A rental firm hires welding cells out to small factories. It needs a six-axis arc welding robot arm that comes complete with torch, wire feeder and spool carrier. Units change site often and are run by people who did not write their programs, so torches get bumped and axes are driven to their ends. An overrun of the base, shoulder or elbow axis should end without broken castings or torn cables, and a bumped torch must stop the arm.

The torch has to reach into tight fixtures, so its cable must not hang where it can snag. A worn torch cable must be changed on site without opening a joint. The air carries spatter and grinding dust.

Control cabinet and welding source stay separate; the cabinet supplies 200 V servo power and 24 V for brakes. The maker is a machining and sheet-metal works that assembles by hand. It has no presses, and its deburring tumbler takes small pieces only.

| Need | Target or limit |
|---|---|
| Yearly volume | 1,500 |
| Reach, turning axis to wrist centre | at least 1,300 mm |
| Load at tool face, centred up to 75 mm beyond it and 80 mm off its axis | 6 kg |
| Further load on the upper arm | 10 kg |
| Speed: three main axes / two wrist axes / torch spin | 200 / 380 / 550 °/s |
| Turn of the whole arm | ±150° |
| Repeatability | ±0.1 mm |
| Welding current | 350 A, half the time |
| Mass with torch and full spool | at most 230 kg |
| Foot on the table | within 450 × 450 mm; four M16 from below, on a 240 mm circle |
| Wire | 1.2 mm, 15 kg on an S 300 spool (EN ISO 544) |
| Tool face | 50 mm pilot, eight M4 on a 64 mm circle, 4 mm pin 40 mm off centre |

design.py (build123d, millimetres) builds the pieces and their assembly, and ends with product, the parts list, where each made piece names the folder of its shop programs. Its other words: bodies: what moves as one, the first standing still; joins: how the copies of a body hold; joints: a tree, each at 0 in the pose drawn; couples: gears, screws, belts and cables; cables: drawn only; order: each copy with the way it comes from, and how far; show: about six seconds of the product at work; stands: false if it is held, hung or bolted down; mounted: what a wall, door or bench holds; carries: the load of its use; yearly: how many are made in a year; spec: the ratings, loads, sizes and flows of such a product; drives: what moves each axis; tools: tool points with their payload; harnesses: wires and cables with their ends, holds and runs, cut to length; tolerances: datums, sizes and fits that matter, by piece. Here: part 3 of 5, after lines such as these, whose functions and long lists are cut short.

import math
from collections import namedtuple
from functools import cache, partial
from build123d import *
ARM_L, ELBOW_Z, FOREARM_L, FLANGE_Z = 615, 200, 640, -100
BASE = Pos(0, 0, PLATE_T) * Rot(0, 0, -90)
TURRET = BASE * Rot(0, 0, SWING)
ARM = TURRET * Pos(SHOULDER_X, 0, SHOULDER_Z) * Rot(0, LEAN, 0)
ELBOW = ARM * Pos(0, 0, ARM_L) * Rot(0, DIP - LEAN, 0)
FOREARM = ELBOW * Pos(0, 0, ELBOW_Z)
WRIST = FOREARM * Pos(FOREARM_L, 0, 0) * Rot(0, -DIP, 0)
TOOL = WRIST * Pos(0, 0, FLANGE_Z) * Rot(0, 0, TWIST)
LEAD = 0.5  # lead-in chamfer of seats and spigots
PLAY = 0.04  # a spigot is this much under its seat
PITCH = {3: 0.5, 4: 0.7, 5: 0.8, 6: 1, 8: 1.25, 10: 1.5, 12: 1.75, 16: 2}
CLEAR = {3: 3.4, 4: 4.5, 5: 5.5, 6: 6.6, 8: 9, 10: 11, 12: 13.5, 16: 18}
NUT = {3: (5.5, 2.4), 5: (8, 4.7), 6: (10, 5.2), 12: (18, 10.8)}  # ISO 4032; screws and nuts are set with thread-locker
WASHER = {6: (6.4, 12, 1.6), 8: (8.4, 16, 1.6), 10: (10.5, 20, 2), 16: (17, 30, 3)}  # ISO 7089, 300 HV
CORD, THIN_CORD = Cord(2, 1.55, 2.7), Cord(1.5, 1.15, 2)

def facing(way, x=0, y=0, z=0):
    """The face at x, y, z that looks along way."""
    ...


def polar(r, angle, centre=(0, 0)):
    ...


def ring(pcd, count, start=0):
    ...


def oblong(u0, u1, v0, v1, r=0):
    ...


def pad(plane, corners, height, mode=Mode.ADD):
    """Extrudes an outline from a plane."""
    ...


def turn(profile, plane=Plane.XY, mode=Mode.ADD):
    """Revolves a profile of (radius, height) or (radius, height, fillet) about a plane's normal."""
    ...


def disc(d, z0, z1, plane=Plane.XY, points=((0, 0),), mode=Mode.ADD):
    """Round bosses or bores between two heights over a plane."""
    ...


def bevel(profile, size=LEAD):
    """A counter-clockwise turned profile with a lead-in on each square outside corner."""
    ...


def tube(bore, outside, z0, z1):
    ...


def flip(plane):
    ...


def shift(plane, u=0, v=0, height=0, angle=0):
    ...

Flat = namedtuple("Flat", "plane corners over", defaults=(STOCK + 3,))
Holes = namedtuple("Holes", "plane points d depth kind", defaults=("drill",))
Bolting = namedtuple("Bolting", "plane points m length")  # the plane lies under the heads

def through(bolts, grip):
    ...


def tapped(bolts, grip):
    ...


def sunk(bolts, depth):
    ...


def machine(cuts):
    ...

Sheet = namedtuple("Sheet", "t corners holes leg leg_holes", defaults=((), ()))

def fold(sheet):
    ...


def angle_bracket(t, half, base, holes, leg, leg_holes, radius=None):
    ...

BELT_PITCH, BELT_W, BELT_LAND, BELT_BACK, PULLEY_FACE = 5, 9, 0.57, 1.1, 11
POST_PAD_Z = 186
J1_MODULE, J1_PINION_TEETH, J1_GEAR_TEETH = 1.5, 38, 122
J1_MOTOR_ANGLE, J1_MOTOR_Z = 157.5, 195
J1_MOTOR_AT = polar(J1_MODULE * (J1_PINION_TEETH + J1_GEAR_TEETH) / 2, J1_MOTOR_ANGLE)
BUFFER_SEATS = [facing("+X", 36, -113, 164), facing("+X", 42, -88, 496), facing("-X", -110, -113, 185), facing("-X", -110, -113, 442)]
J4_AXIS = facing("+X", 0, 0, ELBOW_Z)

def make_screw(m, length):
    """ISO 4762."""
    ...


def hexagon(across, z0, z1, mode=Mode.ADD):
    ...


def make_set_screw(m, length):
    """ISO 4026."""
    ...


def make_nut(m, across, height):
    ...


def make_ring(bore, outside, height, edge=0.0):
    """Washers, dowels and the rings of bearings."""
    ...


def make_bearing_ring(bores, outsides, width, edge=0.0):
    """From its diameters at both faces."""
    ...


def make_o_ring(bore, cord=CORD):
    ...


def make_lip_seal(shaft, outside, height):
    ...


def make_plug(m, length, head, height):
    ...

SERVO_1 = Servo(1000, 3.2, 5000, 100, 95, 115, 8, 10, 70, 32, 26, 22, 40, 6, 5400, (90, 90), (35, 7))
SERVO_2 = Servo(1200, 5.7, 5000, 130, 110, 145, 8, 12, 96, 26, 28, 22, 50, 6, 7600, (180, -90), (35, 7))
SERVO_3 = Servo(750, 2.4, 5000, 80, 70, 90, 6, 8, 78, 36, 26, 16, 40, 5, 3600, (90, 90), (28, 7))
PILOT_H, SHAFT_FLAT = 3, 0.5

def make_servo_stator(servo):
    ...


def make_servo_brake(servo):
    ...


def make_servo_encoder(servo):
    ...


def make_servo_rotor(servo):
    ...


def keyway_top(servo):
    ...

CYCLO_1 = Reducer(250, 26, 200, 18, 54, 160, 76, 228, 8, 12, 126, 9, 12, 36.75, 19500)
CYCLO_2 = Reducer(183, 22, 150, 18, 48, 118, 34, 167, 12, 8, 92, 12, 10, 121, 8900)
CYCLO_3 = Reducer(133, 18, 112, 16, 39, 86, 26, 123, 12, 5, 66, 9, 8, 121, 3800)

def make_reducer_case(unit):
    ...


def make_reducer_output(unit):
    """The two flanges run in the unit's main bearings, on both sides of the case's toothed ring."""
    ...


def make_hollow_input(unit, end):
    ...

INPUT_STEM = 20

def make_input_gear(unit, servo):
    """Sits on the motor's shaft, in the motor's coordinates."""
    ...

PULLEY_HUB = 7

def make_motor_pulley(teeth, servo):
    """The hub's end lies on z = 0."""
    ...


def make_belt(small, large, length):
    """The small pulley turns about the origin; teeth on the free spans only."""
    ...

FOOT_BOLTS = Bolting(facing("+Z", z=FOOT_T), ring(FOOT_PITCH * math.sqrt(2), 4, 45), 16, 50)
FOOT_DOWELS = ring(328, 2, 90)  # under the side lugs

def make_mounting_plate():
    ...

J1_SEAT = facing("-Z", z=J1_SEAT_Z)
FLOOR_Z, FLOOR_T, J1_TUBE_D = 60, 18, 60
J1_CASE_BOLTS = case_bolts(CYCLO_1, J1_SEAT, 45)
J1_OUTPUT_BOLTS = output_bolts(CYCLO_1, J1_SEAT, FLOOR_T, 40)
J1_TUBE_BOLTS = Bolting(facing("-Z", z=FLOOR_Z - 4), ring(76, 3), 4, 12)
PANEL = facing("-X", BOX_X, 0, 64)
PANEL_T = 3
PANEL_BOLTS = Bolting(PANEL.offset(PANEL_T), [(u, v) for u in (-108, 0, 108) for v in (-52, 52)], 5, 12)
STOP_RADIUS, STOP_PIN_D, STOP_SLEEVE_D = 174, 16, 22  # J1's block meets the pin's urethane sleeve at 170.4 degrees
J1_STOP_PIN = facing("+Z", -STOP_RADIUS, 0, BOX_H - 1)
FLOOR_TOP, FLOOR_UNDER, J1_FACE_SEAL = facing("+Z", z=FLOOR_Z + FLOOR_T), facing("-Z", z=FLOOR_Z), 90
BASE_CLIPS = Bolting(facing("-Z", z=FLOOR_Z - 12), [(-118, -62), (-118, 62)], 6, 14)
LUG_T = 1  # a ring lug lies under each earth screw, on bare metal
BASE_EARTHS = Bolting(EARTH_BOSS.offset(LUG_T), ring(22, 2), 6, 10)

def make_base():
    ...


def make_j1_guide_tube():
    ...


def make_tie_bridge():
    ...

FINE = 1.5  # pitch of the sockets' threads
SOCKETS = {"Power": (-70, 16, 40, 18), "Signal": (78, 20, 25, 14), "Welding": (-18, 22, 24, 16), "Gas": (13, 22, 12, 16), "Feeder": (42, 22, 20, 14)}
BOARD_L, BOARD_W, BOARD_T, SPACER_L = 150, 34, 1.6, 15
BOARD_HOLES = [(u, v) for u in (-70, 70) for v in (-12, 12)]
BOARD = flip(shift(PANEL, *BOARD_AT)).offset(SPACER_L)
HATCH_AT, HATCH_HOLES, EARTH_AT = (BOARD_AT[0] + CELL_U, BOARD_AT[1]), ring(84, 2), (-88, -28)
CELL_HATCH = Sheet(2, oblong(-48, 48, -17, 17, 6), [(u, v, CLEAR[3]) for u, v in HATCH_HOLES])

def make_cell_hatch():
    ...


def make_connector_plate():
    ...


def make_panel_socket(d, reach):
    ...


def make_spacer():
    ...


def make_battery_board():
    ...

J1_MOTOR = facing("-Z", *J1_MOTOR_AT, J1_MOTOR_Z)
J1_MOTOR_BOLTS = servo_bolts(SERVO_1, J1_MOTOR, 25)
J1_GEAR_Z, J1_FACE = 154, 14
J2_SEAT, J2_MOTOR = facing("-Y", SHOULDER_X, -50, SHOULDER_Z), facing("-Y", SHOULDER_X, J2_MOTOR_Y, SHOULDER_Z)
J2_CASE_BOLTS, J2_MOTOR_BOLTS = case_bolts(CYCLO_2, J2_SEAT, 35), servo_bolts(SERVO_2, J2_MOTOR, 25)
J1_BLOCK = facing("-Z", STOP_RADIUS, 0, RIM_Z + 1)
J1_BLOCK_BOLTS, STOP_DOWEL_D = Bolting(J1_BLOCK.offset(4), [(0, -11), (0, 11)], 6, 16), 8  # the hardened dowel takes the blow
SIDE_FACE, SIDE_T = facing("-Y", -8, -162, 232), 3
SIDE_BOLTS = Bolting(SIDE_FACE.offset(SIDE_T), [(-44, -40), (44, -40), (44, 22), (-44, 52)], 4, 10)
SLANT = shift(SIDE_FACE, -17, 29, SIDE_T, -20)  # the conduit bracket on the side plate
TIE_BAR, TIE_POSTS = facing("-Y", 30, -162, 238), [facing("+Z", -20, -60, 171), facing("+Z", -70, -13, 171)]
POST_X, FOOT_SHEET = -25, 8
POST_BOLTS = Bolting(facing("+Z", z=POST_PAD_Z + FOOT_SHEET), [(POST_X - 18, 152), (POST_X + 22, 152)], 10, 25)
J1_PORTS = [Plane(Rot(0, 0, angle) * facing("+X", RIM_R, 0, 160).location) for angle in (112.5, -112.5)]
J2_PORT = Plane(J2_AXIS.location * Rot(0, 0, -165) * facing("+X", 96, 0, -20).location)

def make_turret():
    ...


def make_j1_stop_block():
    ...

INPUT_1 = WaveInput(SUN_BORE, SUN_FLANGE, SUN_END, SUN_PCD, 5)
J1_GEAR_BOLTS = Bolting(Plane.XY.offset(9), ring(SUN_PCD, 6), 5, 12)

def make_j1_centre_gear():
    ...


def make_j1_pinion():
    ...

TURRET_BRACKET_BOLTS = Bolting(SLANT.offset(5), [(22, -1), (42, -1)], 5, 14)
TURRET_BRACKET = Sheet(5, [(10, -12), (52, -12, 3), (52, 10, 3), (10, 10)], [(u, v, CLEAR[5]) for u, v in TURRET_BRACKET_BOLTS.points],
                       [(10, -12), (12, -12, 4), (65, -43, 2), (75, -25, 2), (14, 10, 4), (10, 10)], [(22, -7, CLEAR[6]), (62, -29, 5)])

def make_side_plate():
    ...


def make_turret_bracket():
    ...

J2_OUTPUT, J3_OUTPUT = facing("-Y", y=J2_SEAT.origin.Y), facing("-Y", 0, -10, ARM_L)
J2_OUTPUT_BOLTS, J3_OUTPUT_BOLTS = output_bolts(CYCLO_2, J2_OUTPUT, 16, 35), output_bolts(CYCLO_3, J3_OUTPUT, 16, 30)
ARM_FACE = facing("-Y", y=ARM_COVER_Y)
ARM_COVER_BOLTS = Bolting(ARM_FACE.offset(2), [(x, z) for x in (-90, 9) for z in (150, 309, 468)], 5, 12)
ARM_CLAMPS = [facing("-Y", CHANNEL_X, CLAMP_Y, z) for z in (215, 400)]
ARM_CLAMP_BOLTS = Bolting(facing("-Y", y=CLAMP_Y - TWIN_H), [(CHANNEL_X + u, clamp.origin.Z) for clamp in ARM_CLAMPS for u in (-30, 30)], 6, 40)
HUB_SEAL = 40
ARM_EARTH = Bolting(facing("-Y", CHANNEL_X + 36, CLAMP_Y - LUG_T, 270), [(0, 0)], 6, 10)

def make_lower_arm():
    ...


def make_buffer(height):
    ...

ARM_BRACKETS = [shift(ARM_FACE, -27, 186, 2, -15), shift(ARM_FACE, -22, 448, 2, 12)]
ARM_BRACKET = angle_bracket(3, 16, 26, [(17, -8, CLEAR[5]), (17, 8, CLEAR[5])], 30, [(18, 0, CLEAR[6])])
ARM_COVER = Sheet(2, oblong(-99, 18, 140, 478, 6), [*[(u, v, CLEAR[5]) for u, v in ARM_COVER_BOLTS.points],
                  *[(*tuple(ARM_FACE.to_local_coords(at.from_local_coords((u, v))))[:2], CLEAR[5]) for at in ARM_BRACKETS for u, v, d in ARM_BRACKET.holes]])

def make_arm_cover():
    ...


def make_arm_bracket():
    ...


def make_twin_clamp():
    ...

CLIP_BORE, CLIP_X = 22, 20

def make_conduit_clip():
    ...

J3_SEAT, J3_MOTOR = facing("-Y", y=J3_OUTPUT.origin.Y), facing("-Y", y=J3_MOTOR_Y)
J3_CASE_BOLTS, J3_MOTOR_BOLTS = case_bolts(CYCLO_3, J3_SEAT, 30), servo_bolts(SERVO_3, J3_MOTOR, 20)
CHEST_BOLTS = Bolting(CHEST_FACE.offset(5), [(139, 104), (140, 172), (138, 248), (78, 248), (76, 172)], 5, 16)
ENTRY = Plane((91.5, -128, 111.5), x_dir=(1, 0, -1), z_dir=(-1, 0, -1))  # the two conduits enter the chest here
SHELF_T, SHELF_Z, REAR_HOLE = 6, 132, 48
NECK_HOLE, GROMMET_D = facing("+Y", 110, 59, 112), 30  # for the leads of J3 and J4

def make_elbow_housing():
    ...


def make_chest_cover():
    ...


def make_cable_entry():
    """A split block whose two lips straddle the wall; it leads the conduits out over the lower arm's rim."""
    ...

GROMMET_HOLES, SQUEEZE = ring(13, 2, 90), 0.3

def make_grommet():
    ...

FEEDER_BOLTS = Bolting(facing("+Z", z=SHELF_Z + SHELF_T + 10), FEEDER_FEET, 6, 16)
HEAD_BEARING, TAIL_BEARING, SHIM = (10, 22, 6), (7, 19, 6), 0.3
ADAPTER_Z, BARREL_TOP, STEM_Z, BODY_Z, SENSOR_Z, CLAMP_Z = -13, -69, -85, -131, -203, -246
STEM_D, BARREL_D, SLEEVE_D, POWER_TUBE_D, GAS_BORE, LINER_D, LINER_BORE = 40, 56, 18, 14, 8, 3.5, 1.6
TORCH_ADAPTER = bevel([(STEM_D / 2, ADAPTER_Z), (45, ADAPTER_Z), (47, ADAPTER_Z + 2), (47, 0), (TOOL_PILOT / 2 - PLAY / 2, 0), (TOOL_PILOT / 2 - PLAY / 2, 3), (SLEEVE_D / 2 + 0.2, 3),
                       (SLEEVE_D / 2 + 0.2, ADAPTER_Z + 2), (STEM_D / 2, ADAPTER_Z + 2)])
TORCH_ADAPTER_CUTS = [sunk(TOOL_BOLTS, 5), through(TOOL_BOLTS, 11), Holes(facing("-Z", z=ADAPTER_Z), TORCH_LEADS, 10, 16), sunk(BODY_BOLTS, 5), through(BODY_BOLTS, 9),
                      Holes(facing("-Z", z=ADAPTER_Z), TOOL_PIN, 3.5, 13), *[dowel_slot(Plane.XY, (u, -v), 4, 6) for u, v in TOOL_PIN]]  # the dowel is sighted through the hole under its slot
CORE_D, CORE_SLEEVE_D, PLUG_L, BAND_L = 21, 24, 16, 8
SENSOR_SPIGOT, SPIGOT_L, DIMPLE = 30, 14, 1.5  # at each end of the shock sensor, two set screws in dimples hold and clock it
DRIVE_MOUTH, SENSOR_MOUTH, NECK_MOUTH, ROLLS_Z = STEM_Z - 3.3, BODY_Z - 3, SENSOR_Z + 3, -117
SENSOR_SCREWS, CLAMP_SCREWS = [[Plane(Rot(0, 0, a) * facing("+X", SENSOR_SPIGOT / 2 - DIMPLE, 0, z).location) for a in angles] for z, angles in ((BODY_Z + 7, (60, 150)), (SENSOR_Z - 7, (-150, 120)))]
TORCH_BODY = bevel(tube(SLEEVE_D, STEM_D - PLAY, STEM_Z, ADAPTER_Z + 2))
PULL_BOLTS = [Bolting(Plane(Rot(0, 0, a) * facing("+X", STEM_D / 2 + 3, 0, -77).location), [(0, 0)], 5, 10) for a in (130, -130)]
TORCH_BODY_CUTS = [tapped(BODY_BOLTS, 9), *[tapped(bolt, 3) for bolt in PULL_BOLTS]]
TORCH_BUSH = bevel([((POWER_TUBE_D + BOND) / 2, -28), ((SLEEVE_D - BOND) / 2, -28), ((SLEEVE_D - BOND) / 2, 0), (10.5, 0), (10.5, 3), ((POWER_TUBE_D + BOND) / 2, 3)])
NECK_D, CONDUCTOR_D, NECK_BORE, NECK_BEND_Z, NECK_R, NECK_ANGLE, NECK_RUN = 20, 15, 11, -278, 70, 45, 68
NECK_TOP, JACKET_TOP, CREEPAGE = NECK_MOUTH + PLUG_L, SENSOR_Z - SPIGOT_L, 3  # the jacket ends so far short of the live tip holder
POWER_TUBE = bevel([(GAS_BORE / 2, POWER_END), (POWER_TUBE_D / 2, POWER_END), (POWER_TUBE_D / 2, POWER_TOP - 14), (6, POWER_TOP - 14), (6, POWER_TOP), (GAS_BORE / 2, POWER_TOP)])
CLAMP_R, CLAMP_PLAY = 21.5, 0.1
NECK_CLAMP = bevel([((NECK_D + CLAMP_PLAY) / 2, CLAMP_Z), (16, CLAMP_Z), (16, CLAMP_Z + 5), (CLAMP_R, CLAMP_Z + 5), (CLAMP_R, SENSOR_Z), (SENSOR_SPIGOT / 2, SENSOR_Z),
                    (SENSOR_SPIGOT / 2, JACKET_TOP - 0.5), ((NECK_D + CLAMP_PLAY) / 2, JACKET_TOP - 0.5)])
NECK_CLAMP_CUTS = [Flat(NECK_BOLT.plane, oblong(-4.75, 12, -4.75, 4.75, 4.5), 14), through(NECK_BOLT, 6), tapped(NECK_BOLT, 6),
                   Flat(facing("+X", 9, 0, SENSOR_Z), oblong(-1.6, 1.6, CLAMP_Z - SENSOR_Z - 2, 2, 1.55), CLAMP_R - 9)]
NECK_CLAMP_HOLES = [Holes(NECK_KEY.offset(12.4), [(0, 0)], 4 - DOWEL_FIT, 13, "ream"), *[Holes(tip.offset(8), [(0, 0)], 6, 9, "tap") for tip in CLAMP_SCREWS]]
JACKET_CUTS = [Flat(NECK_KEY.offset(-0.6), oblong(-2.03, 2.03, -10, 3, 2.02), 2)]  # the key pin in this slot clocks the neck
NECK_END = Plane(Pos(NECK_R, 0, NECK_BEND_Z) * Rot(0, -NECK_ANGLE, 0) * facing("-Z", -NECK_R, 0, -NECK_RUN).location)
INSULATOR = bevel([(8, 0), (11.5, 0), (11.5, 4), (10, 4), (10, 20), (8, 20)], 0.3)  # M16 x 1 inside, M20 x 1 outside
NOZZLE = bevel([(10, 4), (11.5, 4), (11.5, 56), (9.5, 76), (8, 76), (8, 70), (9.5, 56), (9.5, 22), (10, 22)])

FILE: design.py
def make_torch_adapter():
    with BuildPart() as adapter:
        turn(TORCH_ADAPTER)
        machine(TORCH_ADAPTER_CUTS)
    return adapter.part


def make_torch_body():
    with BuildPart() as body:
        turn(TORCH_BODY)
        machine(TORCH_BODY_CUTS)
    return body.part


def make_torch_bush():
    with BuildPart() as bush:
        turn(TORCH_BUSH)
    return bush.part


def make_power_tube():
    with BuildPart() as power:
        turn(POWER_TUBE)
    return power.part


NUT_TOP, NUT_R, NUT_LEAD = 20, 11, (-16.5, 0, 4)


def make_cable_nut():
    """The torch cable's union nut and crimped sleeve."""
    with BuildPart() as union:
        hexagon(17, -8, 4)
        turn([(0, 4), (NUT_R, 4), (NUT_R, NUT_TOP, 0.5), (0, NUT_TOP)])
        disc(12, -8, 0, mode=Mode.SUBTRACT)
        disc(GAS_BORE, 0, NUT_TOP, mode=Mode.SUBTRACT)
        add_liner_seat(8, NUT_TOP, LINER_D)
    return union.part


def make_cable_boot():
    """Slid down over the live nuts; the control lead leaves through its side."""
    with BuildPart() as boot:
        turn(tube(0, 2 * NUT_R + 4, -13.5, NUT_TOP))
        pad(Plane.XY.offset(NUT_LEAD[2]), oblong(NUT_LEAD[0] - 3.5, -6, -3.5, 3.5, 3), 9)
        disc(2 * NUT_R - SQUEEZE, -13.5, NUT_TOP, mode=Mode.SUBTRACT)
    return boot.part


def add_liner_seat(z0, z1, bore):
    """A bar across the bore holds the liner; the gas passes on both sides."""
    pad(Plane.XY.offset(z0), oblong(-6, 6, -1, 1), z1 - z0)
    disc(LINER_D + 1, z0, z1)
    disc(bore, z0, z1, mode=Mode.SUBTRACT)


def plug_socket(d):
    """Below a mouth on z = 0: a lead-in, the O-ring's groove and the contact band's."""
    r, gland_r, band_r = (d + CLAMP_PLAY) / 2, d / 2 + CORD.deep, d / 2 + 0.6
    steps = [(r, -0.5, -2), (gland_r, -2, -2 - CORD.wide), (r, -2 - CORD.wide, -6), (band_r, -6, -6 - BAND_L), (r, -6 - BAND_L, -PLUG_L - 0.3)]
    return [(0, 0), (r + LEAD, 0), *[(radius, z) for radius, *ends in steps for z in ends], (0, steps[-1][2])]


# plug's diameter and the socket's mouth
PLUGS = {"Drive": (POWER_TUBE_D, facing("+Z", z=DRIVE_MOUTH)), "Sensor": (POWER_TUBE_D, facing("+Z", z=SENSOR_MOUTH)), "Neck": (CONDUCTOR_D, facing("-Z", z=NECK_MOUTH))}


def make_contact_band(d):
    """A slotted strip, rolled to an open ring; its arched louvres stand 0.2 into the plug."""
    back, crown, top, foot = d / 2 + 0.6, d / 2 - 0.2, -6.1, -5.9 - BAND_L
    with BuildPart() as band:
        turn([(back, top), (back - 0.2, top), (crown, (top + foot) / 2, 2), (back - 0.2, foot), (back, foot), (crown + 0.2, (top + foot) / 2, 2)])
        with Locations((0, 0, (top + foot) / 2)), PolarLocations(d / 2, 16):
            Box(3, 0.6, BAND_L - 2, mode=Mode.SUBTRACT)
        pad(Plane.XY, oblong(0, d, -0.3, 0.3), -PLUG_L, Mode.SUBTRACT)
    return band.part


def make_pull_drive():
    """The barrel holds the rolls behind a door, on the wire's line; the box at its side holds their motor."""
    seat, floor = SENSOR_SPIGOT / 2, BODY_Z + SPIGOT_L + 0.5
    with BuildPart() as drive:
        pad(facing("-Y", y=24), [(24, -126, 2), (34, -126), (36, -138, 4), (66, -138, 9), (66, -38, 8), (44, -16, 3), (32, -16, 2), (32, -66), (24, -66, 2)], 48)
        chamfer(drive.faces().filter_by(Plane.XZ).edges(), 1.5)
        turn([(0, 24), (15, 24), (14, 30, 2), (5, 30), (5, 33), (0, 33)], facing("-Y", 46, 0, -92))  # pressure knob
        pad(facing("-Y", y=-24), oblong(35, 63, -52, -42, 2), 2)
        turn([(seat, BODY_Z), (BARREL_D / 2, BODY_Z), (BARREL_D / 2, BARREL_TOP, 1), (STEM_D / 2, BARREL_TOP, LEAD), (STEM_D / 2, STEM_Z), (CORE_SLEEVE_D / 2, STEM_Z),
              (CORE_SLEEVE_D / 2, floor), (seat, floor)])
        door = Plane(Rot(0, 0, -160) * facing("+X", BARREL_D / 2 - 4).location)
        pad(door, oblong(-11, 11, -118, -85, 2), 4.5)
        pad(door, oblong(-8, 2, -112, -104, 1), 6)  # its catch
        machine([cut for bolt in PULL_BOLTS for cut in (sunk(bolt, 6), through(bolt, 4))])
        for tip in SENSOR_SCREWS:
            disc(6, 0, 16, tip, mode=Mode.SUBTRACT)
    return drive.part


def make_drive_core():
    step, end = ROLLS_Z + 3, SENSOR_MOUTH - PLUG_L
    with BuildPart() as core:
        turn(bevel([(4.5, end), (POWER_TUBE_D / 2, end), (POWER_TUBE_D / 2, step), (CORE_D / 2, step), (CORE_D / 2, DRIVE_MOUTH), (4.5, DRIVE_MOUTH)]))
        turn(plug_socket(POWER_TUBE_D), PLUGS["Drive"][1], Mode.SUBTRACT)
        add_liner_seat(ROLLS_Z - 11, ROLLS_Z + 11, LINER_D + CLAMP_PLAY)
        turn([(LINER_BORE / 2, ROLLS_Z - 4), (2, ROLLS_Z - 4), (2, ROLLS_Z + 4), (1.4, ROLLS_Z + 4), (LINER_BORE / 2, ROLLS_Z + 1)])  # funnel
    return core.part


def make_drive_insulator():
    with BuildPart() as insulator:
        turn([(POWER_TUBE_D / 2, SENSOR_MOUTH + 0.3), (SLEEVE_D / 2, SENSOR_MOUTH + 0.3), (SLEEVE_D / 2, ROLLS_Z + 0.5), (CORE_SLEEVE_D / 2, ROLLS_Z + 0.5), (CORE_SLEEVE_D / 2, DRIVE_MOUTH),
              (CORE_D / 2, DRIVE_MOUTH), (CORE_D / 2, ROLLS_Z + 3), (POWER_TUBE_D / 2, ROLLS_Z + 3)])
    return insulator.part


def make_shock_sensor():
    r, room, spigot, top = SLEEVE_D / 2 + 0.1, CORE_SLEEVE_D / 2, (SENSOR_SPIGOT - CLAMP_PLAY) / 2, BODY_Z + SPIGOT_L
    with BuildPart() as sensor:
        turn([(r, JACKET_TOP), (spigot, JACKET_TOP, LEAD), (spigot, SENSOR_Z), (27, SENSOR_Z, 2), (31, -192, 3), (31, -175, 3), (27, -168, 2), (27, -163, 1), (31, -160, 2), (31, BODY_Z, 1),
              (spigot, BODY_Z), (spigot, top, LEAD), (r, top), (r, BODY_Z - 1), (room, BODY_Z - 1), (room, SENSOR_Z + 1), (r, SENSOR_Z + 1)])
        for tip in SENSOR_SCREWS + CLAMP_SCREWS:
            disc(6.1, 0, DIMPLE, tip, mode=Mode.SUBTRACT)
    return sensor.part


def make_sensor_core():
    with BuildPart() as core:
        turn(tube(9, CORE_D, NECK_MOUTH, SENSOR_MOUTH))
        for d, mouth in (PLUGS["Sensor"], PLUGS["Neck"]):
            turn(plug_socket(d), mouth, Mode.SUBTRACT)
    return core.part


def make_sensor_insulator():
    with BuildPart() as insulator:
        turn(tube(SLEEVE_D + 0.2, CORE_SLEEVE_D, SENSOR_Z + 1, BODY_Z - 1))
        disc(CORE_D, NECK_MOUTH, SENSOR_MOUTH, mode=Mode.SUBTRACT)
    return insulator.part


def make_neck_clamp():
    with BuildPart() as clamp:
        turn(NECK_CLAMP)
        machine(NECK_CLAMP_CUTS + NECK_CLAMP_HOLES)
    return clamp.part


def sweep_neck(outside, bore, top, end):
    with BuildPart() as bent:
        with BuildLine(Plane.XZ):
            Line((0, top), (0, NECK_BEND_Z))
            CenterArc((NECK_R, NECK_BEND_Z), NECK_R, 180, NECK_ANGLE)
            Line(polar(NECK_R, 180 + NECK_ANGLE, (NECK_R, NECK_BEND_Z)), (end.origin.X, end.origin.Z))
        with BuildSketch(Plane.XY.offset(top)):
            Circle(outside / 2)
            Circle(bore / 2, mode=Mode.SUBTRACT)
        sweep()
    return bent.part


def make_torch_neck():
    with BuildPart() as neck:
        add(sweep_neck(CONDUCTOR_D, NECK_BORE, NECK_TOP, NECK_END))
        chamfer([end.outer_wire().edge() for end in neck.faces().filter_by(GeomType.PLANE)], LEAD)  # the plug's nose enters the O-ring's bore
        disc(12, -14, 0, NECK_END, mode=Mode.SUBTRACT)
    return neck.part


def make_neck_sleeve():
    return sweep_neck(SLEEVE_D - PLAY, CONDUCTOR_D + PLAY, NECK_MOUTH - 0.3, NECK_END)


def make_neck_jacket():
    with BuildPart() as jacket:
        add(sweep_neck(NECK_D, SLEEVE_D, JACKET_TOP, NECK_END.offset(-CREEPAGE)))
        machine(JACKET_CUTS)
    return jacket.part


def make_neck_liner():
    return sweep_neck(LINER_D, LINER_BORE, ROLLS_Z - 4, NECK_END.offset(35))


def make_gas_diffuser():
    with BuildPart() as diffuser:
        turn([(GAS_BORE / 2, -10), (6, -10), (6, 0), (8, 0), (8, 23), (6, 25), (6, 42), (3, 42), (3, 33), (1.9, 33), (1.9, 32), (GAS_BORE / 2, 30)])
        for way in ("+X", "+Y"):
            disc(2, -7, 7, facing(way, z=28), mode=Mode.SUBTRACT)
    return diffuser.part


def make_contact_tip():
    with BuildPart() as tip:
        turn([(0.7, 35), (3, 35), (3, 42), (4, 42), (4, 68), (2.2, 75), (0.7, 75)])
    return tip.part


def make_nozzle_insulator():
    with BuildPart() as insulator:
        turn(INSULATOR)
    return insulator.part


def make_gas_nozzle():
    with BuildPart() as nozzle:
        turn(NOZZLE)
    return nozzle.part


# ================================================================ wire feeder, in the elbow's frame
FEEDER_FRONT, FEEDER_REAR, FEEDER_STEP, FEEDER_TOP = -16, -208, 238, 272
INLET, INLET_L = facing("-X", FEEDER_REAR - 18, 0, ELBOW_Z), 70
OUTLET, CABLE_PIN, CABLE_PIN_L, CABLE_COLLAR = facing("+X", FEEDER_FRONT + 8, 0, ELBOW_Z), 16, 24, 8  # the torch cable plugs in here
CABLE_PIN_BOLT = Bolting(facing("-Y", FEEDER_FRONT - 8, 1 - CABLE_PIN / 2 - 30, ELBOW_Z), [(0, 0)], 6, 30)
FEEDER_MOTOR = facing("+Y", -92, 30, 203)
FEEDER_MOTOR_BOLTS, WINDOW_BOLTS = Bolting(FEEDER_MOTOR.offset(6), ring(102, 3), 5, 16), Bolting(facing("-Y", y=-34), [(-187, 175), (-187, 233)], 4, 10)
FEED_ROLLS = [(x, ELBOW_Z + z) for x in (-105, -150) for z in (-15.6, 15.6)]


def make_feeder_frame():
    foot = SHELF_Z + SHELF_T
    with BuildPart() as frame:
        pad(facing("-Y", y=30), [(FEEDER_REAR, foot), (FEEDER_FRONT, foot), (FEEDER_FRONT, FEEDER_STEP, 6), (-66, FEEDER_STEP, 5), (-76, FEEDER_TOP, 8), (FEEDER_REAR, FEEDER_TOP, 14)], 62)
        chamfer(frame.faces().filter_by(Plane.XZ).edges(), 3)
        pad(Plane.XY.offset(foot), oblong(-200, -22, -50, 50, 8), 10)
        pad(facing("-Y", y=6), oblong(-180, -76, 158, 250, 8), 40, Mode.SUBTRACT)  # roll chamber
        disc(10, -6, 9, facing("-Y"), FEED_ROLLS)
        disc(30, -5, 5, facing("-Y"), FEED_ROLLS)
        turn([(0, 260), (5, 260), (5, 276), (12, 276), (12, 303, 3), (0, 303)], facing("+Z", -184))  # pressure knob
        disc(24, FEEDER_REAR - 18, FEEDER_REAR, J4_AXIS)  # wire inlet
        disc(26, FEEDER_FRONT, FEEDER_FRONT + 8, J4_AXIS)  # torch outlet
        disc(3, FEEDER_REAR - 18, FEEDER_FRONT + 8, J4_AXIS, mode=Mode.SUBTRACT)
        disc(12, -12, 0, INLET, mode=Mode.SUBTRACT)
        disc(CABLE_PIN, -CABLE_PIN_L - 1, 0, OUTLET, mode=Mode.SUBTRACT)
        disc(CABLE_PIN_BOLT.m, -CABLE_PIN_BOLT.length, 0, CABLE_PIN_BOLT.plane, mode=Mode.SUBTRACT)
        machine([through(FEEDER_BOLTS, 10), tapped(FEEDER_MOTOR_BOLTS, 6), tapped(WINDOW_BOLTS, 2)])
    return frame.part


def make_cable_plug():
    with BuildPart() as plug:
        turn(bevel([(1.5, -CABLE_PIN_L), ((CABLE_PIN - PLAY) / 2, -CABLE_PIN_L), ((CABLE_PIN - PLAY) / 2, 0), (12, 0), (12, CABLE_COLLAR), (1.5, CABLE_COLLAR)]), OUTLET)
        pad(CABLE_PIN_BOLT.plane.offset(-CABLE_PIN_BOLT.length), oblong(-3.5, 3.5, -8, 8), 2, Mode.SUBTRACT)
    return plug.part


def make_feeder_motor():
    with BuildPart() as motor:
        turn([(0, 0), (44, 0), (44, 26, 3), (39, 26), (39, 138, 14), (0, 138)], FEEDER_MOTOR)
        disc(18, 0, 6, FEEDER_MOTOR, FEEDER_MOTOR_BOLTS.points)
        machine([through(FEEDER_MOTOR_BOLTS, 6)])
        disc(14, 238, 252, facing("+Z", -92, 128))  # brush cap
    return motor.part


def make_feeder_window():
    with BuildPart() as window:
        pad(facing("-Y", y=-32), oblong(-193, -71, 155, 255, 10), 2)
        machine([through(WINDOW_BOLTS, 2)])
    return window.part


# ================================================================ spool, in the turret's frame
POST, POST_WALL, POST_Y, POST_TOP, HEAD_T, OUTLET_T = 50, 3, 220, 534, 4, 4
SPOOL_Z = 490
POST_FOOT_AT = Plane((POST_X, POST_Y - POST / 2, POST_PAD_Z), x_dir=(0, -1, 0), z_dir=(0, 0, 1))
POST_FOOT = angle_bracket(FOOT_SHEET, 36, 60, [(POST_Y - POST / 2 - y, x - POST_X, CLEAR[10]) for x, y in POST_BOLTS.points], 68, [], 12)
HEAD_AT = facing("+Y", POST_X, POST_Y + POST / 2, SPOOL_Z)
FORM_SCATTER = 0.1  # the side of a formed wall that doesn't lie on the tool comes out this much thicker
SPOOL = HEAD_AT.offset(HEAD_T + OUTLET_T + FORM_SCATTER)
CASE_BOLTS = Bolting(flip(HEAD_AT), [(-58, 26), (-98, 26)], 6, 20)
CASE_HOLES = [(0, 0, CLEAR[12]), *[(u, -v, CLEAR[6]) for u, v in CASE_BOLTS.points]]
SPINDLE_BOLT = Bolting(flip(HEAD_AT).offset(POST_WALL), [(0, 0)], 12, 35)
POST_MITRE = 60  # the post's side walls run up to the head plate as gussets
HEAD_PLATE = Sheet(HEAD_T, [(-112, -42, 4), (31, -42, 4), (31, 45, 4), (-180, 45, 4)], CASE_HOLES)
OUTLET_AT = shift(HEAD_AT, -227, -92, HEAD_T, 34)
GUARD_Z = 66  # near the middle of the winding
OUTLET_ARM = Sheet(OUTLET_T, [(8, -45), (90, -60, 30), (268, -88, 8), (268, -10, 8), (110, 45, 30), (8, 45)], [(*tuple(OUTLET_AT.to_local_coords(HEAD_AT.from_local_coords((u, v))))[:2], d) for u, v, d in CASE_HOLES],
                   [(8, -45), (90, -45, 4), (90, 45, 4), (8, 45)], [(GUARD_Z, 0, 12.5)])
GUARD = Plane(OUTLET_AT.location * facing("-X", z=GUARD_Z).location)
GUARD_L = 285
CASE_R, CASE_H, CASE_WALL, LID_R, LID_H, LID_WALL, FORM_DRAFT = 173, 38, 3.2, 164, 134, 1.6, 3
WIRE_EXIT = 183  # the wire leaves the underside of the winding on a tangent, and passes the lid's wall at this angle
# Spindle, hub and drag brake
SPOOL_W, SPOOL_BORE, HUB_D, HUB_Z, SPINDLE_Z = 103, 50.5, 50, 12, 120  # the bore is the smallest that EN ISO 544 allows
SPIGOT_D = 24  # reaches through the case, so that the spindle's screw clamps steel only
SPRING_D, SPRING_WIRE, SPRING_L = 27, 3, 22  # 280 N: three times the spool's pull at J1's full speed
SPINDLE = bevel([(0, -FORM_SCATTER), (SPIGOT_D / 2, -FORM_SCATTER), (SPIGOT_D / 2, CASE_WALL), (30, CASE_WALL), (30, HUB_Z - 2), (10, HUB_Z - 2), (10, SPINDLE_Z), (0, SPINDLE_Z)])
BRAKE_BOLT = Bolting(facing("+Z", z=SPINDLE_Z + 2), [(0, 0)], 8, 16)
SPINDLE_CUTS = [tapped(BRAKE_BOLT, 2), Holes(facing("-Z", z=-FORM_SCATTER), [(0, 0)], 12, 28, "tap")]
SPOOL_AT, DRIVE_PIN = HUB_Z + 5, [(44.5, 0)]  # EN ISO 544, S 300
SPOOL_HUB = bevel([(10.1, HUB_Z), (54, HUB_Z), (54, SPOOL_AT), (HUB_D / 2, SPOOL_AT), (HUB_D / 2, SPOOL_AT + SPOOL_W + 11), (17, SPOOL_AT + SPOOL_W + 11), (17, SPINDLE_Z - SPRING_L - 1), (10.1, SPINDLE_Z - SPRING_L - 1)])
SPOOL_COLLAR = bevel(tube(HUB_D + 0.2, 72, SPOOL_AT + SPOOL_W, SPOOL_AT + SPOOL_W + 11))
COLLAR_SCREW = facing("+X", 36, 0, SPOOL_AT + SPOOL_W + 5.5)
SPOOL_HUB_CUTS = [Holes(facing("-Z", z=HUB_Z), DRIVE_PIN, 5.2, 5), Holes(COLLAR_SCREW.offset(-11), [(0, 0)], CLEAR[5], 9)]
SPOOL_COLLAR_CUTS = [Holes(COLLAR_SCREW, [(0, 0)], 5, 13, "tap")]


def make_spool_post():
    with BuildPart() as post:
        with BuildSketch(Plane.XY.offset(POST_PAD_Z)):
            RectangleRounded(POST, POST, 5)
            RectangleRounded(POST - 2 * POST_WALL, POST - 2 * POST_WALL, 5 - POST_WALL, mode=Mode.SUBTRACT)
        extrude(amount=POST_TOP - POST_PAD_Z)
        split(bisect_by=Plane(Pos(0, POST / 2, POST_TOP) * Rot(POST_MITRE, 0, 0)), keep=Keep.BOTTOM)
        disc(CLEAR[12], 0, POST, facing("+Y", z=SPOOL_Z), mode=Mode.SUBTRACT)
    return post.part


def make_post_foot():
    with BuildPart() as foot:
        fold(POST_FOOT)
    return foot.part


def make_head_plate():
    with BuildPart() as plate:
        fold(HEAD_PLATE)
    return plate.part


def make_outlet_arm():
    with BuildPart() as outlet:
        fold(OUTLET_ARM)
    return outlet.part


def dish(r, height, corner, wall=0.0, past=0.0):
    """The outside of a formed dish, or with wall its inside; the floor lies on z = 0."""
    slope = math.tan(math.radians(FORM_DRAFT))
    return [(0, wall), (r - wall - (height - wall) * slope, wall, corner - wall), (r - wall + past * slope, height + past), (0, height + past)]


# Each latch is screwed to the case's wall, and its cone springs into a hole of the lid; a pull of 50 N frees the lid
LATCHES = [Plane(Rot(0, 0, a) * Pos(CASE_R, 0, CASE_H) * Rot(0, FORM_DRAFT, 0) * facing("+X").location) for a in (-5, -85, 135)]
LATCH_HOLES, LATCH_NOSE, LATCH_T = [(0, -7), (0, -18)], 42, 0.8

SPOOL_CASE_CUTS = [*[Holes(flip(Plane.XY), [(u, -v)], d, CASE_WALL) for u, v, d in [(0, 0, SPIGOT_D + 1), *CASE_HOLES[1:]]], *[Holes(latch, LATCH_HOLES, CLEAR[3], 4) for latch in LATCHES]]


def make_spool_case():
    with BuildPart() as case:
        turn(dish(CASE_R, CASE_H, 7))
        turn(dish(CASE_R, CASE_H, 7, CASE_WALL, 1), mode=Mode.SUBTRACT)
        machine(SPOOL_CASE_CUTS)
    return case.part


LID_AT = flip(shift(Plane.XY, 0, 0, CASE_WALL + 2 * FORM_SCATTER + LID_H, WIRE_EXIT))
SPOOL_LID_CUTS = [Holes(Plane(LID_AT.location.inverse() * shift(latch, 0, LATCH_NOSE, -15).location), [(0, 0)], 8, 6) for latch in LATCHES]
# The slot clears the wire from a full to an empty spool and from flange to flange; it is open at the rim, so the lid comes off with the wire threaded
WIRE_SLOT = [Flat(facing("+X", LID_R - 10), oblong(-22, 22, 38, LID_H + 8, 6), 11)]


def make_spool_lid():
    with BuildPart() as lid:
        turn(dish(LID_R, LID_H, 12))
        turn(dish(LID_R, LID_H, 12, LID_WALL, 1), mode=Mode.SUBTRACT)
        machine(SPOOL_LID_CUTS + WIRE_SLOT)
    return lid.part


def make_lid_latch():
    with BuildPart() as latch:
        pad(facing("+X", -10), [(-24, 0), (4, 0, 3), (30, -14.2, 3), (50, -16.3, 3), (58, -9.7), (57.5, -9.1), (49.7, -15.5, 2.2), (30.2, -13.4, 2.2), (4.2, LATCH_T, 3.8), (-24, LATCH_T)], 20)
        turn([(0, -17.7), (1.5, -17.7), (3.8, -15.4), (3.8, -14), (0, -14)], facing("+Z", 0, LATCH_NOSE))
        disc(CLEAR[3], 0, 2, points=LATCH_HOLES, mode=Mode.SUBTRACT)
    return latch.part


def make_spool_spindle():
    with BuildPart() as spindle:
        turn(SPINDLE)
        machine(SPINDLE_CUTS)
    return spindle.part


def make_spool_hub():
    with BuildPart() as hub:
        turn(SPOOL_HUB)
        machine(SPOOL_HUB_CUTS)
    return hub.part


def make_spool_collar():
    with BuildPart() as collar:
        turn(SPOOL_COLLAR)
        machine(SPOOL_COLLAR_CUTS)
    return collar.part


def make_brake_spring():
    with BuildPart() as spring:
        turn(tube(SPRING_D - 2 * SPRING_WIRE, SPRING_D, 0, SPRING_L))
    return spring.part


def make_wire_spool():
    with BuildPart() as spool:
        turn([(SPOOL_BORE / 2, 0), (150, 0), (150, 5), (105, 5), (105, SPOOL_W - 5), (150, SPOOL_W - 5), (150, SPOOL_W), (SPOOL_BORE / 2, SPOOL_W)])
        disc(46, 4, SPOOL_W, points=ring(150, 8, 22.5), mode=Mode.SUBTRACT)
        disc(10, 0, 20, points=DRIVE_PIN, mode=Mode.SUBTRACT)
    return spool.part


def make_inlet_guard():
    with BuildPart() as guard:
        turn([(1.5, -10), (6, -10), (6, 0), (14, 0), (14, 30), (9, INLET_L), (1.5, INLET_L)])
    return guard.part


def make_liner_guard():
    with BuildPart() as guard:
        turn([(1.5, -OUTLET_T - 6, 8), (5, -OUTLET_T - 12), (6, -OUTLET_T - 12), (6, 0), (15, 0), (15, 50), (8.5, GUARD_L), (1.5, GUARD_L)])
    return guard.part


# ================================================================ parts list
FRAMES = {"base": BASE, "turret": TURRET, "lower arm": ARM, "elbow": ELBOW, "forearm": FOREARM, "wrist": WRIST, "flange": TOOL,
          "J1 centre gear": TURRET, "J1 rotor": TURRET, "J2 rotor": TURRET, "J3 rotor": ELBOW, "J4 input": ELBOW, "J4 rotor": ELBOW,
          "J5 input": FOREARM, "J5 rotor": FOREARM, "J6 pinion": WRIST, "J6 shaft": WRIST, "J6 rotor": FOREARM, "spool": TURRET}
Part = namedtuple("Part", "body make places entry")
PARTS = {}
WHITE, BLACK, ZINC = "#e4e9df paint", "black paint", "zinc steel"  # Munsell 10GY 9/1
CAST, ALLOY, MILD, GEAR_STEEL = "aluminium A356", "aluminium 6061-T6", "mild steel S235", "case-hardening steel 16MnCr5"  # the foundry treats its castings to T6, which is no step here


def spots(plane, points):
    return [shift(plane, u, v) for u, v in points]


def enter(name, body, make, at, entry):
    PARTS[name] = Part(body, make, [FRAMES[body] * plane.location for plane in (at if isinstance(at, list) else [at])], entry)


def made(name, body, make, at, material, finish, **more):
    enter(name, body, make, at, {"folder": name.lower().replace(" ", "_"), "material": material, "finish": finish, **more})


def bought(name, body, make, at, sold_as, **more):
    enter(name, body, make, at, {"bought": sold_as, **more})


def screws(name, body, *boltings, on=Plane.XY, finish="blackened steel"):
    m, length = boltings[0][2:]
    bought(name, body, partial(make_screw, m, length), [spot for b in boltings for spot in spots(Plane(on.location * b.plane.location), b.points)], f"ISO4762 M{m}x{length}", finish=finish)


def nuts(name, body, m, places):
    bought(name, body, partial(make_nut, m, *NUT[m]), places, f"ISO4032 M{m}")


def washers(name, body, bolts):
    """Lays a washer on each seat, and returns the bolting on top of them."""
    size = WASHER[bolts.m]
    bought(name, body, partial(make_ring, *size), spots(bolts.plane, bolts.points), f"ISO7089 M{bolts.m}")
    return bolts._replace(plane=bolts.plane.offset(size[2]))


def port_plugs(name, body, mouths):
    """Set with thread sealant, below the surface."""
    bought(name, body, partial(make_set_screw, 10, 10), [mouth.offset(-1.5) for mouth in mouths], "ISO4026 M10x10")


def threads(m, points, start, end, male=False, pitch=None, plane=Plane.XY):
    return [{"male": male, "d": m, "pitch": pitch or PITCH[m], "from": list(plane.from_local_coords((u, v, start))), "to": list(plane.from_local_coords((u, v, end)))} for u, v in points]


def o_ring(name, body, plane, d, cord=CORD):
    bought(name, body, partial(make_o_ring, d, cord), plane.offset(-cord.deep / 2), f"ORING {d}x{cord.d}")


def lip_seal(name, body, plane, *size):
    bought(name, body, partial(make_lip_seal, *size), plane, "shaft seal {} x {} x {}, NBR".format(*size), material="rubber NBR", finish="black rubber", grams=size[1] * size[2] // 25)


def ball_bearing(name, sold_as, size, plane, shaft, housing, grams=None, shoulders=(0, 0)):
    bore, outside, width = size
    race = [bore + 0.33 * (outside - bore) + shoulder for shoulder in shoulders]
    inner, outer = [{"material": "bearing steel", "finish": "ground steel", "grams": round(share * grams, 1)} if grams else {} for share in (0.25, 0.75)]
    bought(f"{name} inner ring", shaft, partial(make_bearing_ring, (bore, bore), race, width), plane, sold_as, **inner)
    bought(f"{name} outer ring", housing, partial(make_bearing_ring, [d + 0.1 for d in race], (outside, outside), width, 0.3),
           Plane(FRAMES[housing].inverse() * FRAMES[shaft] * plane.location), sold_as, **outer)


def shim(name, body, plane, bore, outside):
    bought(name, body, partial(make_ring, bore + 0.1, outside - 0.1, SHIM), plane, f"shim ring {bore} x {outside} x {SHIM}, from a set in steps of 0.02", material="steel", finish="bright steel",
           grams=round((outside ** 2 - bore ** 2) / 540, 1))


def servo_motor(axis, servo, face, body, rotor_angle=0):
    sold_as = f"AC servo motor 200 V {servo.watts} W, {servo.torque} N m, up to {servo.top_rpm} rpm, flange {servo.frame}, with 24 V brake and absolute encoder"
    if servo.seal:
        sold_as += ", and shaft seal {} x {} x {}".format(servo.shaft, *servo.seal)
        bought(f"{axis} motor seal", body, partial(make_lip_seal, servo.shaft, *servo.seal), flip(face.offset(PILOT_H)), sold_as, material="rubber FKM", finish="black rubber", grams=math.prod(servo.seal) // 25)
    bought(f"{axis} motor stator", body, partial(make_servo_stator, servo), face, sold_as, material="steel", finish=BLACK, grams=round(0.56 * servo.grams))
    bought(f"{axis} motor brake", body, partial(make_servo_brake, servo), face, sold_as, material="steel", finish=BLACK, grams=round(0.18 * servo.grams))
    bought(f"{axis} motor encoder", body, partial(make_servo_encoder, servo), face, sold_as, material="aluminium", finish=BLACK, grams=round(0.06 * servo.grams))
    bought(f"{axis} motor rotor", f"{axis} rotor", partial(make_servo_rotor, servo), shift(face, angle=rotor_angle), sold_as, material="steel", finish="bright steel", grams=round(0.2 * servo.grams),
           threads=threads(servo.key, [(0, 0)], servo.reach, servo.reach - 16) if servo.key else [])


def reducer(axis, kind, unit, seat, case_body, output_body, input_body, make_input, input_at, end=None):
    sold_as = f"{kind}, {unit.ratio} to 1, with main bearing and seals"
    bought(f"{axis} reducer case", case_body, partial(make_reducer_case, unit), seat[0], sold_as, material="alloy steel", finish=WHITE, grams=round(0.45 * unit.grams))
    bought(f"{axis} reducer output", output_body, partial(make_reducer_output, unit), seat[1], sold_as, material="alloy steel", finish="bright steel", grams=round(0.49 * unit.grams),
           threads=threads(unit.out_m, ring(unit.out_pcd, unit.out_count), unit.height, unit.height - 2.2 * unit.out_m))
    bought(f"{axis} reducer input", input_body, make_input, input_at, sold_as, material="alloy steel", finish="bright steel", grams=round((0.06 if end else 0.028) * unit.grams),
           threads=threads(end.m, ring(end.pcd, 6), end.end, end.end + 2 * end.m) if end else [])


def belt_drive(axis, belt, servo, face, hub_z, toward, body):
    pulley = face.offset(hub_z)
    seat = servo.shaft / 2 + (0.4 * servo.key if servo.key else -SHAFT_FLAT)
    bought(f"{axis} motor pulley", f"{axis} rotor", partial(make_motor_pulley, belt[0], servo), pulley, f"timing pulley HTD 5M, {belt[0]} teeth, 9 mm belt, bore {servo.shaft}",
           material="aluminium 6061", finish="aluminium", grams=belt[0] ** 2 // 14, threads=threads(4, [(0, 0)], servo.shaft / 2, servo.shaft / 2 + 6, plane=facing("+X", z=PULLEY_HUB / 2)))
    bought(f"{axis} pulley set screw", f"{axis} rotor", partial(make_set_screw, 4, 5), Plane(pulley.location * facing("+X", seat + 5, 0, PULLEY_HUB / 2).location), "ISO4026 M4x5")
    bought(f"{axis} belt", body, partial(make_belt, *belt), Plane(pulley.offset(PULLEY_HUB + 1 + PULLEY_FACE / 2).origin, toward, face.z_dir),
           f"timing belt round-tooth 5 mm, 9 wide, endless, {belt[2]} long", material="rubber", finish="black rubber", grams=belt[2] // 28, flexible=True)


def conduit_clip(name, body, planes, length, bracket=None):
    bought(name, body, make_conduit_clip, planes, f"P-clip {CLIP_BORE} x 15, DIN 3016", material="steel", finish=ZINC, grams=18)
    screws(f"{name} screw", body, *[Bolting(plane.offset(2), [(0, 0)], 6, length) for plane in planes])
    if bracket:
        nuts(f"{name} nut", body, 6, [flip(plane).offset(bracket.t) for plane in planes])


def on_leg(bracket, height, y, angle):
    """A place on the outside of a bracket's leg; at angle 0, x runs up the leg."""
    return shift(Plane(bracket.location * Plane((0, y, height), x_dir=(0, 0, 1), z_dir=(-1, 0, 0)).location), angle=angle)


# ---------------------------------------------------------------- base
made("Mounting plate", "base", make_mounting_plate, Plane.XY, MILD, "blackened steel")
made("Base", "base", make_base, Plane.XY, "cast iron", WHITE)
bought("Foot dowel", "base", partial(make_ring, 0, 10, 24, 1), spots(Plane.XY.offset(-14), FOOT_DOWELS), "ISO2338 10x24")
screws("Foot screw", "base", washers("Foot washer", "base", FOOT_BOLTS))
bought("J1 stop pin", "base", partial(make_ring, 0, STOP_PIN_D, 30, 1.6), J1_STOP_PIN.offset(-15), "ISO2338 16x30")
bought("J1 stop sleeve", "base", partial(make_ring, STOP_PIN_D - SQUEEZE, STOP_SLEEVE_D, 15, LEAD), J1_STOP_PIN, "urethane buffer sleeve 16 x 22 x 15, 90 Shore A", material="rubber PU", finish="black rubber", grams=3)
o_ring("J1 output O-ring", "base", FLOOR_TOP, J1_FACE_SEAL)
o_ring("J1 tube O-ring", "base", FLOOR_UNDER, J1_TUBE_D)
made("J1 guide tube", "base", make_j1_guide_tube, Plane.XY.offset(FLOOR_Z - 4), MILD, "bright steel")
screws("J1 tube screw", "base", J1_TUBE_BOLTS)
made("Tie bridge", "base", make_tie_bridge, shift(BASE_CLIPS.plane, BASE_CLIPS.points[0][0], 0, -3), MILD, ZINC)
screws("Tie bridge screw", "base", BASE_CLIPS)
made("Connector plate", "base", make_connector_plate, PANEL, MILD, WHITE)
screws("Connector plate screw", "base", PANEL_BOLTS)
for (name, (u, v, d, reach)), sold_as in zip(SOCKETS.items(), ("panel socket M40, 37 pins, 250 V 13 A", "panel socket M25, 17 pins", "insulated welding cable socket 50-70, 400 A", "gas bulkhead coupling M12", "panel socket M20, 8 pins")):
    bought(f"{name} socket", "base", partial(make_panel_socket, d, reach), shift(PANEL, u, v, PANEL_T), sold_as, material="brass", finish="nickel", grams=d * d // 9,
           threads=threads(d, [(0, 0)], 0, -reach - PANEL_T, True, FINE))
    bought(f"{name} socket nut", "base", partial(make_nut, d, d + 5, 4), shift(PANEL, u, v, -4), f"panel nut M{d} x 1.5", material="brass", finish="nickel", grams=d // 3, threads=threads(d, [(0, 0)], 0, 4, pitch=FINE))
bought("Board spacer", "base", make_spacer, spots(BOARD, BOARD_HOLES), "hexagon standoff M3 x 15, male-female", material="brass", finish="nickel", grams=2,
       threads=threads(3, [(0, 0)], 0, -6) + threads(3, [(0, 0)], -SPACER_L, -SPACER_L - PANEL_T, True))
made("Battery board", "base", make_battery_board, BOARD, "FR4", "green")
screws("Board screw", "base", Bolting(BOARD.offset(BOARD_T), BOARD_HOLES, 3, 6))
HATCH = shift(PANEL, *HATCH_AT, PANEL_T)
made("Cell hatch", "base", make_cell_hatch, HATCH, MILD, WHITE)
screws("Hatch screw", "base", Bolting(HATCH.offset(CELL_HATCH.t), HATCH_HOLES, 3, 6))
EARTH = shift(PANEL, *EARTH_AT)
bought("Earth lock washer", "base", partial(make_ring, 6.4, 11, 0.7), EARTH.offset(PANEL_T), "toothed lock washer DIN 6798 A 6.4", material="steel", finish=ZINC, grams=0.3)
screws("Earth stud", "base", Bolting(EARTH.offset(PANEL_T + 0.7), [(0, 0)], 6, 25), finish=ZINC)
nuts("Earth nut", "base", 6, [flip(EARTH).offset(k * (NUT[6][1] + LUG_T)) for k in range(3)])
screws("Base earth screw", "base", BASE_EARTHS, finish=ZINC)

# ---------------------------------------------------------------- J1 and turret
made("Turret", "turret", make_turret, Plane.XY, CAST, WHITE)
reducer("J1", "hollow cycloidal reducer 100C, 980 N m", CYCLO_1, (J1_SEAT, J1_SEAT), "turret", "base", "J1 centre gear", partial(make_hollow_input, CYCLO_1, INPUT_1), shift(J1_SEAT, angle=-J1_MOTOR_ANGLE), INPUT_1)
o_ring("J1 reducer O-ring", "turret", J1_SEAT, CYCLO_1.body)
screws("J1 case screw", "turret", J1_CASE_BOLTS)
screws("J1 output screw", "base", J1_OUTPUT_BOLTS)
J1_GEAR_AT, J1_PINION_AT = shift(Plane.XY, 0, 0, J1_GEAR_Z, J1_MOTOR_ANGLE), shift(Plane.XY, *J1_MOTOR_AT, J1_GEAR_Z, J1_MOTOR_ANGLE + 180 / J1_PINION_TEETH)
made("J1 centre gear", "J1 centre gear", make_j1_centre_gear, J1_GEAR_AT, GEAR_STEEL, "ground steel")
screws("J1 gear screw", "J1 centre gear", J1_GEAR_BOLTS, on=J1_GEAR_AT)
made("J1 pinion", "J1 rotor", make_j1_pinion, J1_PINION_AT, GEAR_STEEL, "ground steel")
bought("J1 pinion set screw", "J1 rotor", partial(make_set_screw, 6, 8), Plane(J1_PINION_AT.location * facing("+X", keyway_top(SERVO_1) - 0.3 + 8, 0, 25).location), "ISO4026 M6x8")
servo_motor("J1", SERVO_1, J1_MOTOR, "turret", -J1_MOTOR_ANGLE - 180 / J1_PINION_TEETH)
o_ring("J1 motor O-ring", "turret", flip(J1_MOTOR), SERVO_1.pilot)
screws("J1 motor screw", "turret", J1_MOTOR_BOLTS)
lip_seal("J1 tube seal", "turret", Plane.XY.offset(171), J1_TUBE_D, 75, 8)
bought("J1 stop dowel", "turret", partial(make_ring, 0, STOP_DOWEL_D + 0.01, 24, 0.6), J1_BLOCK.offset(-15), "hardened dowel pin 8 m6 x 24, steel, ISO 8734", material="bearing steel", finish="ground steel", grams=9)
made("J1 stop block", "turret", make_j1_stop_block, J1_BLOCK, "steel C45", "blackened steel")
screws("J1 stop screw", "turret", J1_BLOCK_BOLTS)
port_plugs("Turret port plug", "turret", [*J1_PORTS, J2_PORT])
bought("Tie bar", "turret", partial(make_ring, 0, 8, 70, 0.8), TIE_BAR.offset(-70), "ISO2338 8x70")
bought("Tie post", "turret", partial(make_ring, 0, 8, 70, 0.8), TIE_POSTS, "ISO2338 8x70")
made("Side plate", "turret", make_side_plate, SIDE_FACE, MILD, WHITE)
screws("Side plate screw", "turret", SIDE_BOLTS)
made("Turret bracket", "turret", make_turret_bracket, SLANT, MILD, WHITE)
screws("Turret bracket screw", "turret", TURRET_BRACKET_BOLTS)
nuts("Turret bracket nut", "turret", 5, [flip(at) for at in spots(SLANT.offset(-SIDE_T), TURRET_BRACKET_BOLTS.points)])
TURRET_CLIP = on_leg(SLANT, *TURRET_BRACKET.leg_holes[0][:2], -29)
conduit_clip("Turret clip", "turret", [TURRET_CLIP], 14, TURRET_BRACKET)

# ---------------------------------------------------------------- J2 and lower arm
reducer("J2", "cycloidal reducer 60N, 600 N m", CYCLO_2, (J2_SEAT, J2_OUTPUT), "turret", "lower arm", "J2 rotor", partial(make_input_gear, CYCLO_2, SERVO_2), J2_MOTOR)
reducer("J3", "cycloidal reducer 25N, 245 N m", CYCLO_3, (J3_SEAT, J3_OUTPUT), "elbow", "lower arm", "J3 rotor", partial(make_input_gear, CYCLO_3, SERVO_3), J3_MOTOR)
# J3's case screws stand close to its spigot, and leave room for a thin O-ring only
for axis, body, unit, servo, seat, cord, face, boltings in (("J2", "turret", CYCLO_2, SERVO_2, J2_SEAT, CORD, J2_MOTOR, (J2_CASE_BOLTS, J2_MOTOR_BOLTS, J2_OUTPUT_BOLTS)),
                                                           ("J3", "elbow", CYCLO_3, SERVO_3, J3_SEAT, THIN_CORD, J3_MOTOR, (J3_CASE_BOLTS, J3_MOTOR_BOLTS, J3_OUTPUT_BOLTS))):
    servo_motor(axis, servo, face, body)
    o_ring(f"{axis} reducer O-ring", body, seat, unit.body, cord)
    o_ring(f"{axis} motor O-ring", body, flip(face), servo.pilot)
    screws(f"{axis} input screw", f"{axis} rotor", Bolting(face.offset(servo.reach + INPUT_STEM), [(0, 0)], servo.key, 30))
    screws(f"{axis} case screw", body, boltings[0], finish=WHITE)
    screws(f"{axis} motor screw", body, boltings[1])
    screws(f"{axis} output screw", "lower arm", washers(f"{axis} output washer", "lower arm", boltings[2]))
made("Lower arm", "lower arm", make_lower_arm, Plane.XY, CAST, WHITE)
o_ring("J2 output O-ring", "lower arm", flip(J2_OUTPUT.offset(CYCLO_2.height)), HUB_SEAL)
o_ring("J3 output O-ring", "lower arm", flip(J3_OUTPUT.offset(CYCLO_3.height)), HUB_SEAL)
bought("Grease plug", "lower arm", partial(make_plug, 10, 8, 14, 3), [J2_OUTPUT_BOLTS.plane, J3_OUTPUT_BOLTS.plane], "screw plug M10 with sealing ring", material="steel", finish=ZINC, grams=7,
       threads=threads(10, [(0, 0)], 0, -8, True))
for name, height, seats in (("Front buffer", 36, BUFFER_SEATS[:2]), ("Rear buffer", 16, BUFFER_SEATS[2:3]), ("Elbow buffer", 36, BUFFER_SEATS[3:])):
    bought(name, "lower arm", partial(make_buffer, height), seats, f"urethane stop buffer 30 x {height} on a steel base, stud M8", material="steel", finish="#dfe6cf plastic", grams=34 + height,
           threads=threads(8, [(0, 0)], 0, -11, True))
bought("Twin clamp", "lower arm", make_twin_clamp, ARM_CLAMPS, "twin conduit clamp 2 x 18.5, split", material="PA6", finish="black plastic", grams=26)
screws("Twin clamp screw", "lower arm", ARM_CLAMP_BOLTS)
screws("Arm earth screw", "lower arm", ARM_EARTH, finish=ZINC)
made("Arm cover", "lower arm", make_arm_cover, ARM_FACE, MILD, WHITE)
screws("Arm cover screw", "lower arm", ARM_COVER_BOLTS)
made("Arm bracket", "lower arm", make_arm_bracket, ARM_BRACKETS, MILD, ZINC)
ARM_BRACKET_HOLES = [hole[:2] for hole in ARM_BRACKET.holes]
screws("Arm bracket screw", "lower arm", *[Bolting(at.offset(ARM_BRACKET.t), ARM_BRACKET_HOLES, 5, 10) for at in ARM_BRACKETS])
nuts("Arm bracket nut", "lower arm", 5, [flip(spot) for at in ARM_BRACKETS for spot in spots(at.offset(-ARM_COVER.t), ARM_BRACKET_HOLES)])
ARM_CLIPS = [on_leg(at, 18, 0, 0) for at in ARM_BRACKETS]
conduit_clip("Arm clip", "lower arm", ARM_CLIPS, 12, ARM_BRACKET)

# ---------------------------------------------------------------- elbow and J4
made("Elbow housing", "elbow", make_elbow_housing, Plane.XY, CAST, WHITE)
made("Chest cover", "elbow", make_chest_cover, Plane.XY, CAST, WHITE)
screws("Chest cover screw", "elbow", CHEST_BOLTS)
bought("Cable entry", "elbow", make_cable_entry, ENTRY, "split cable entry 2 x 18.5", material="rubber NBR", finish="black rubber", grams=18)
bought("Neck grommet", "elbow", make_grommet, NECK_HOLE, "split grommet 30 for two cables", material="rubber NBR", finish="black rubber", grams=3)
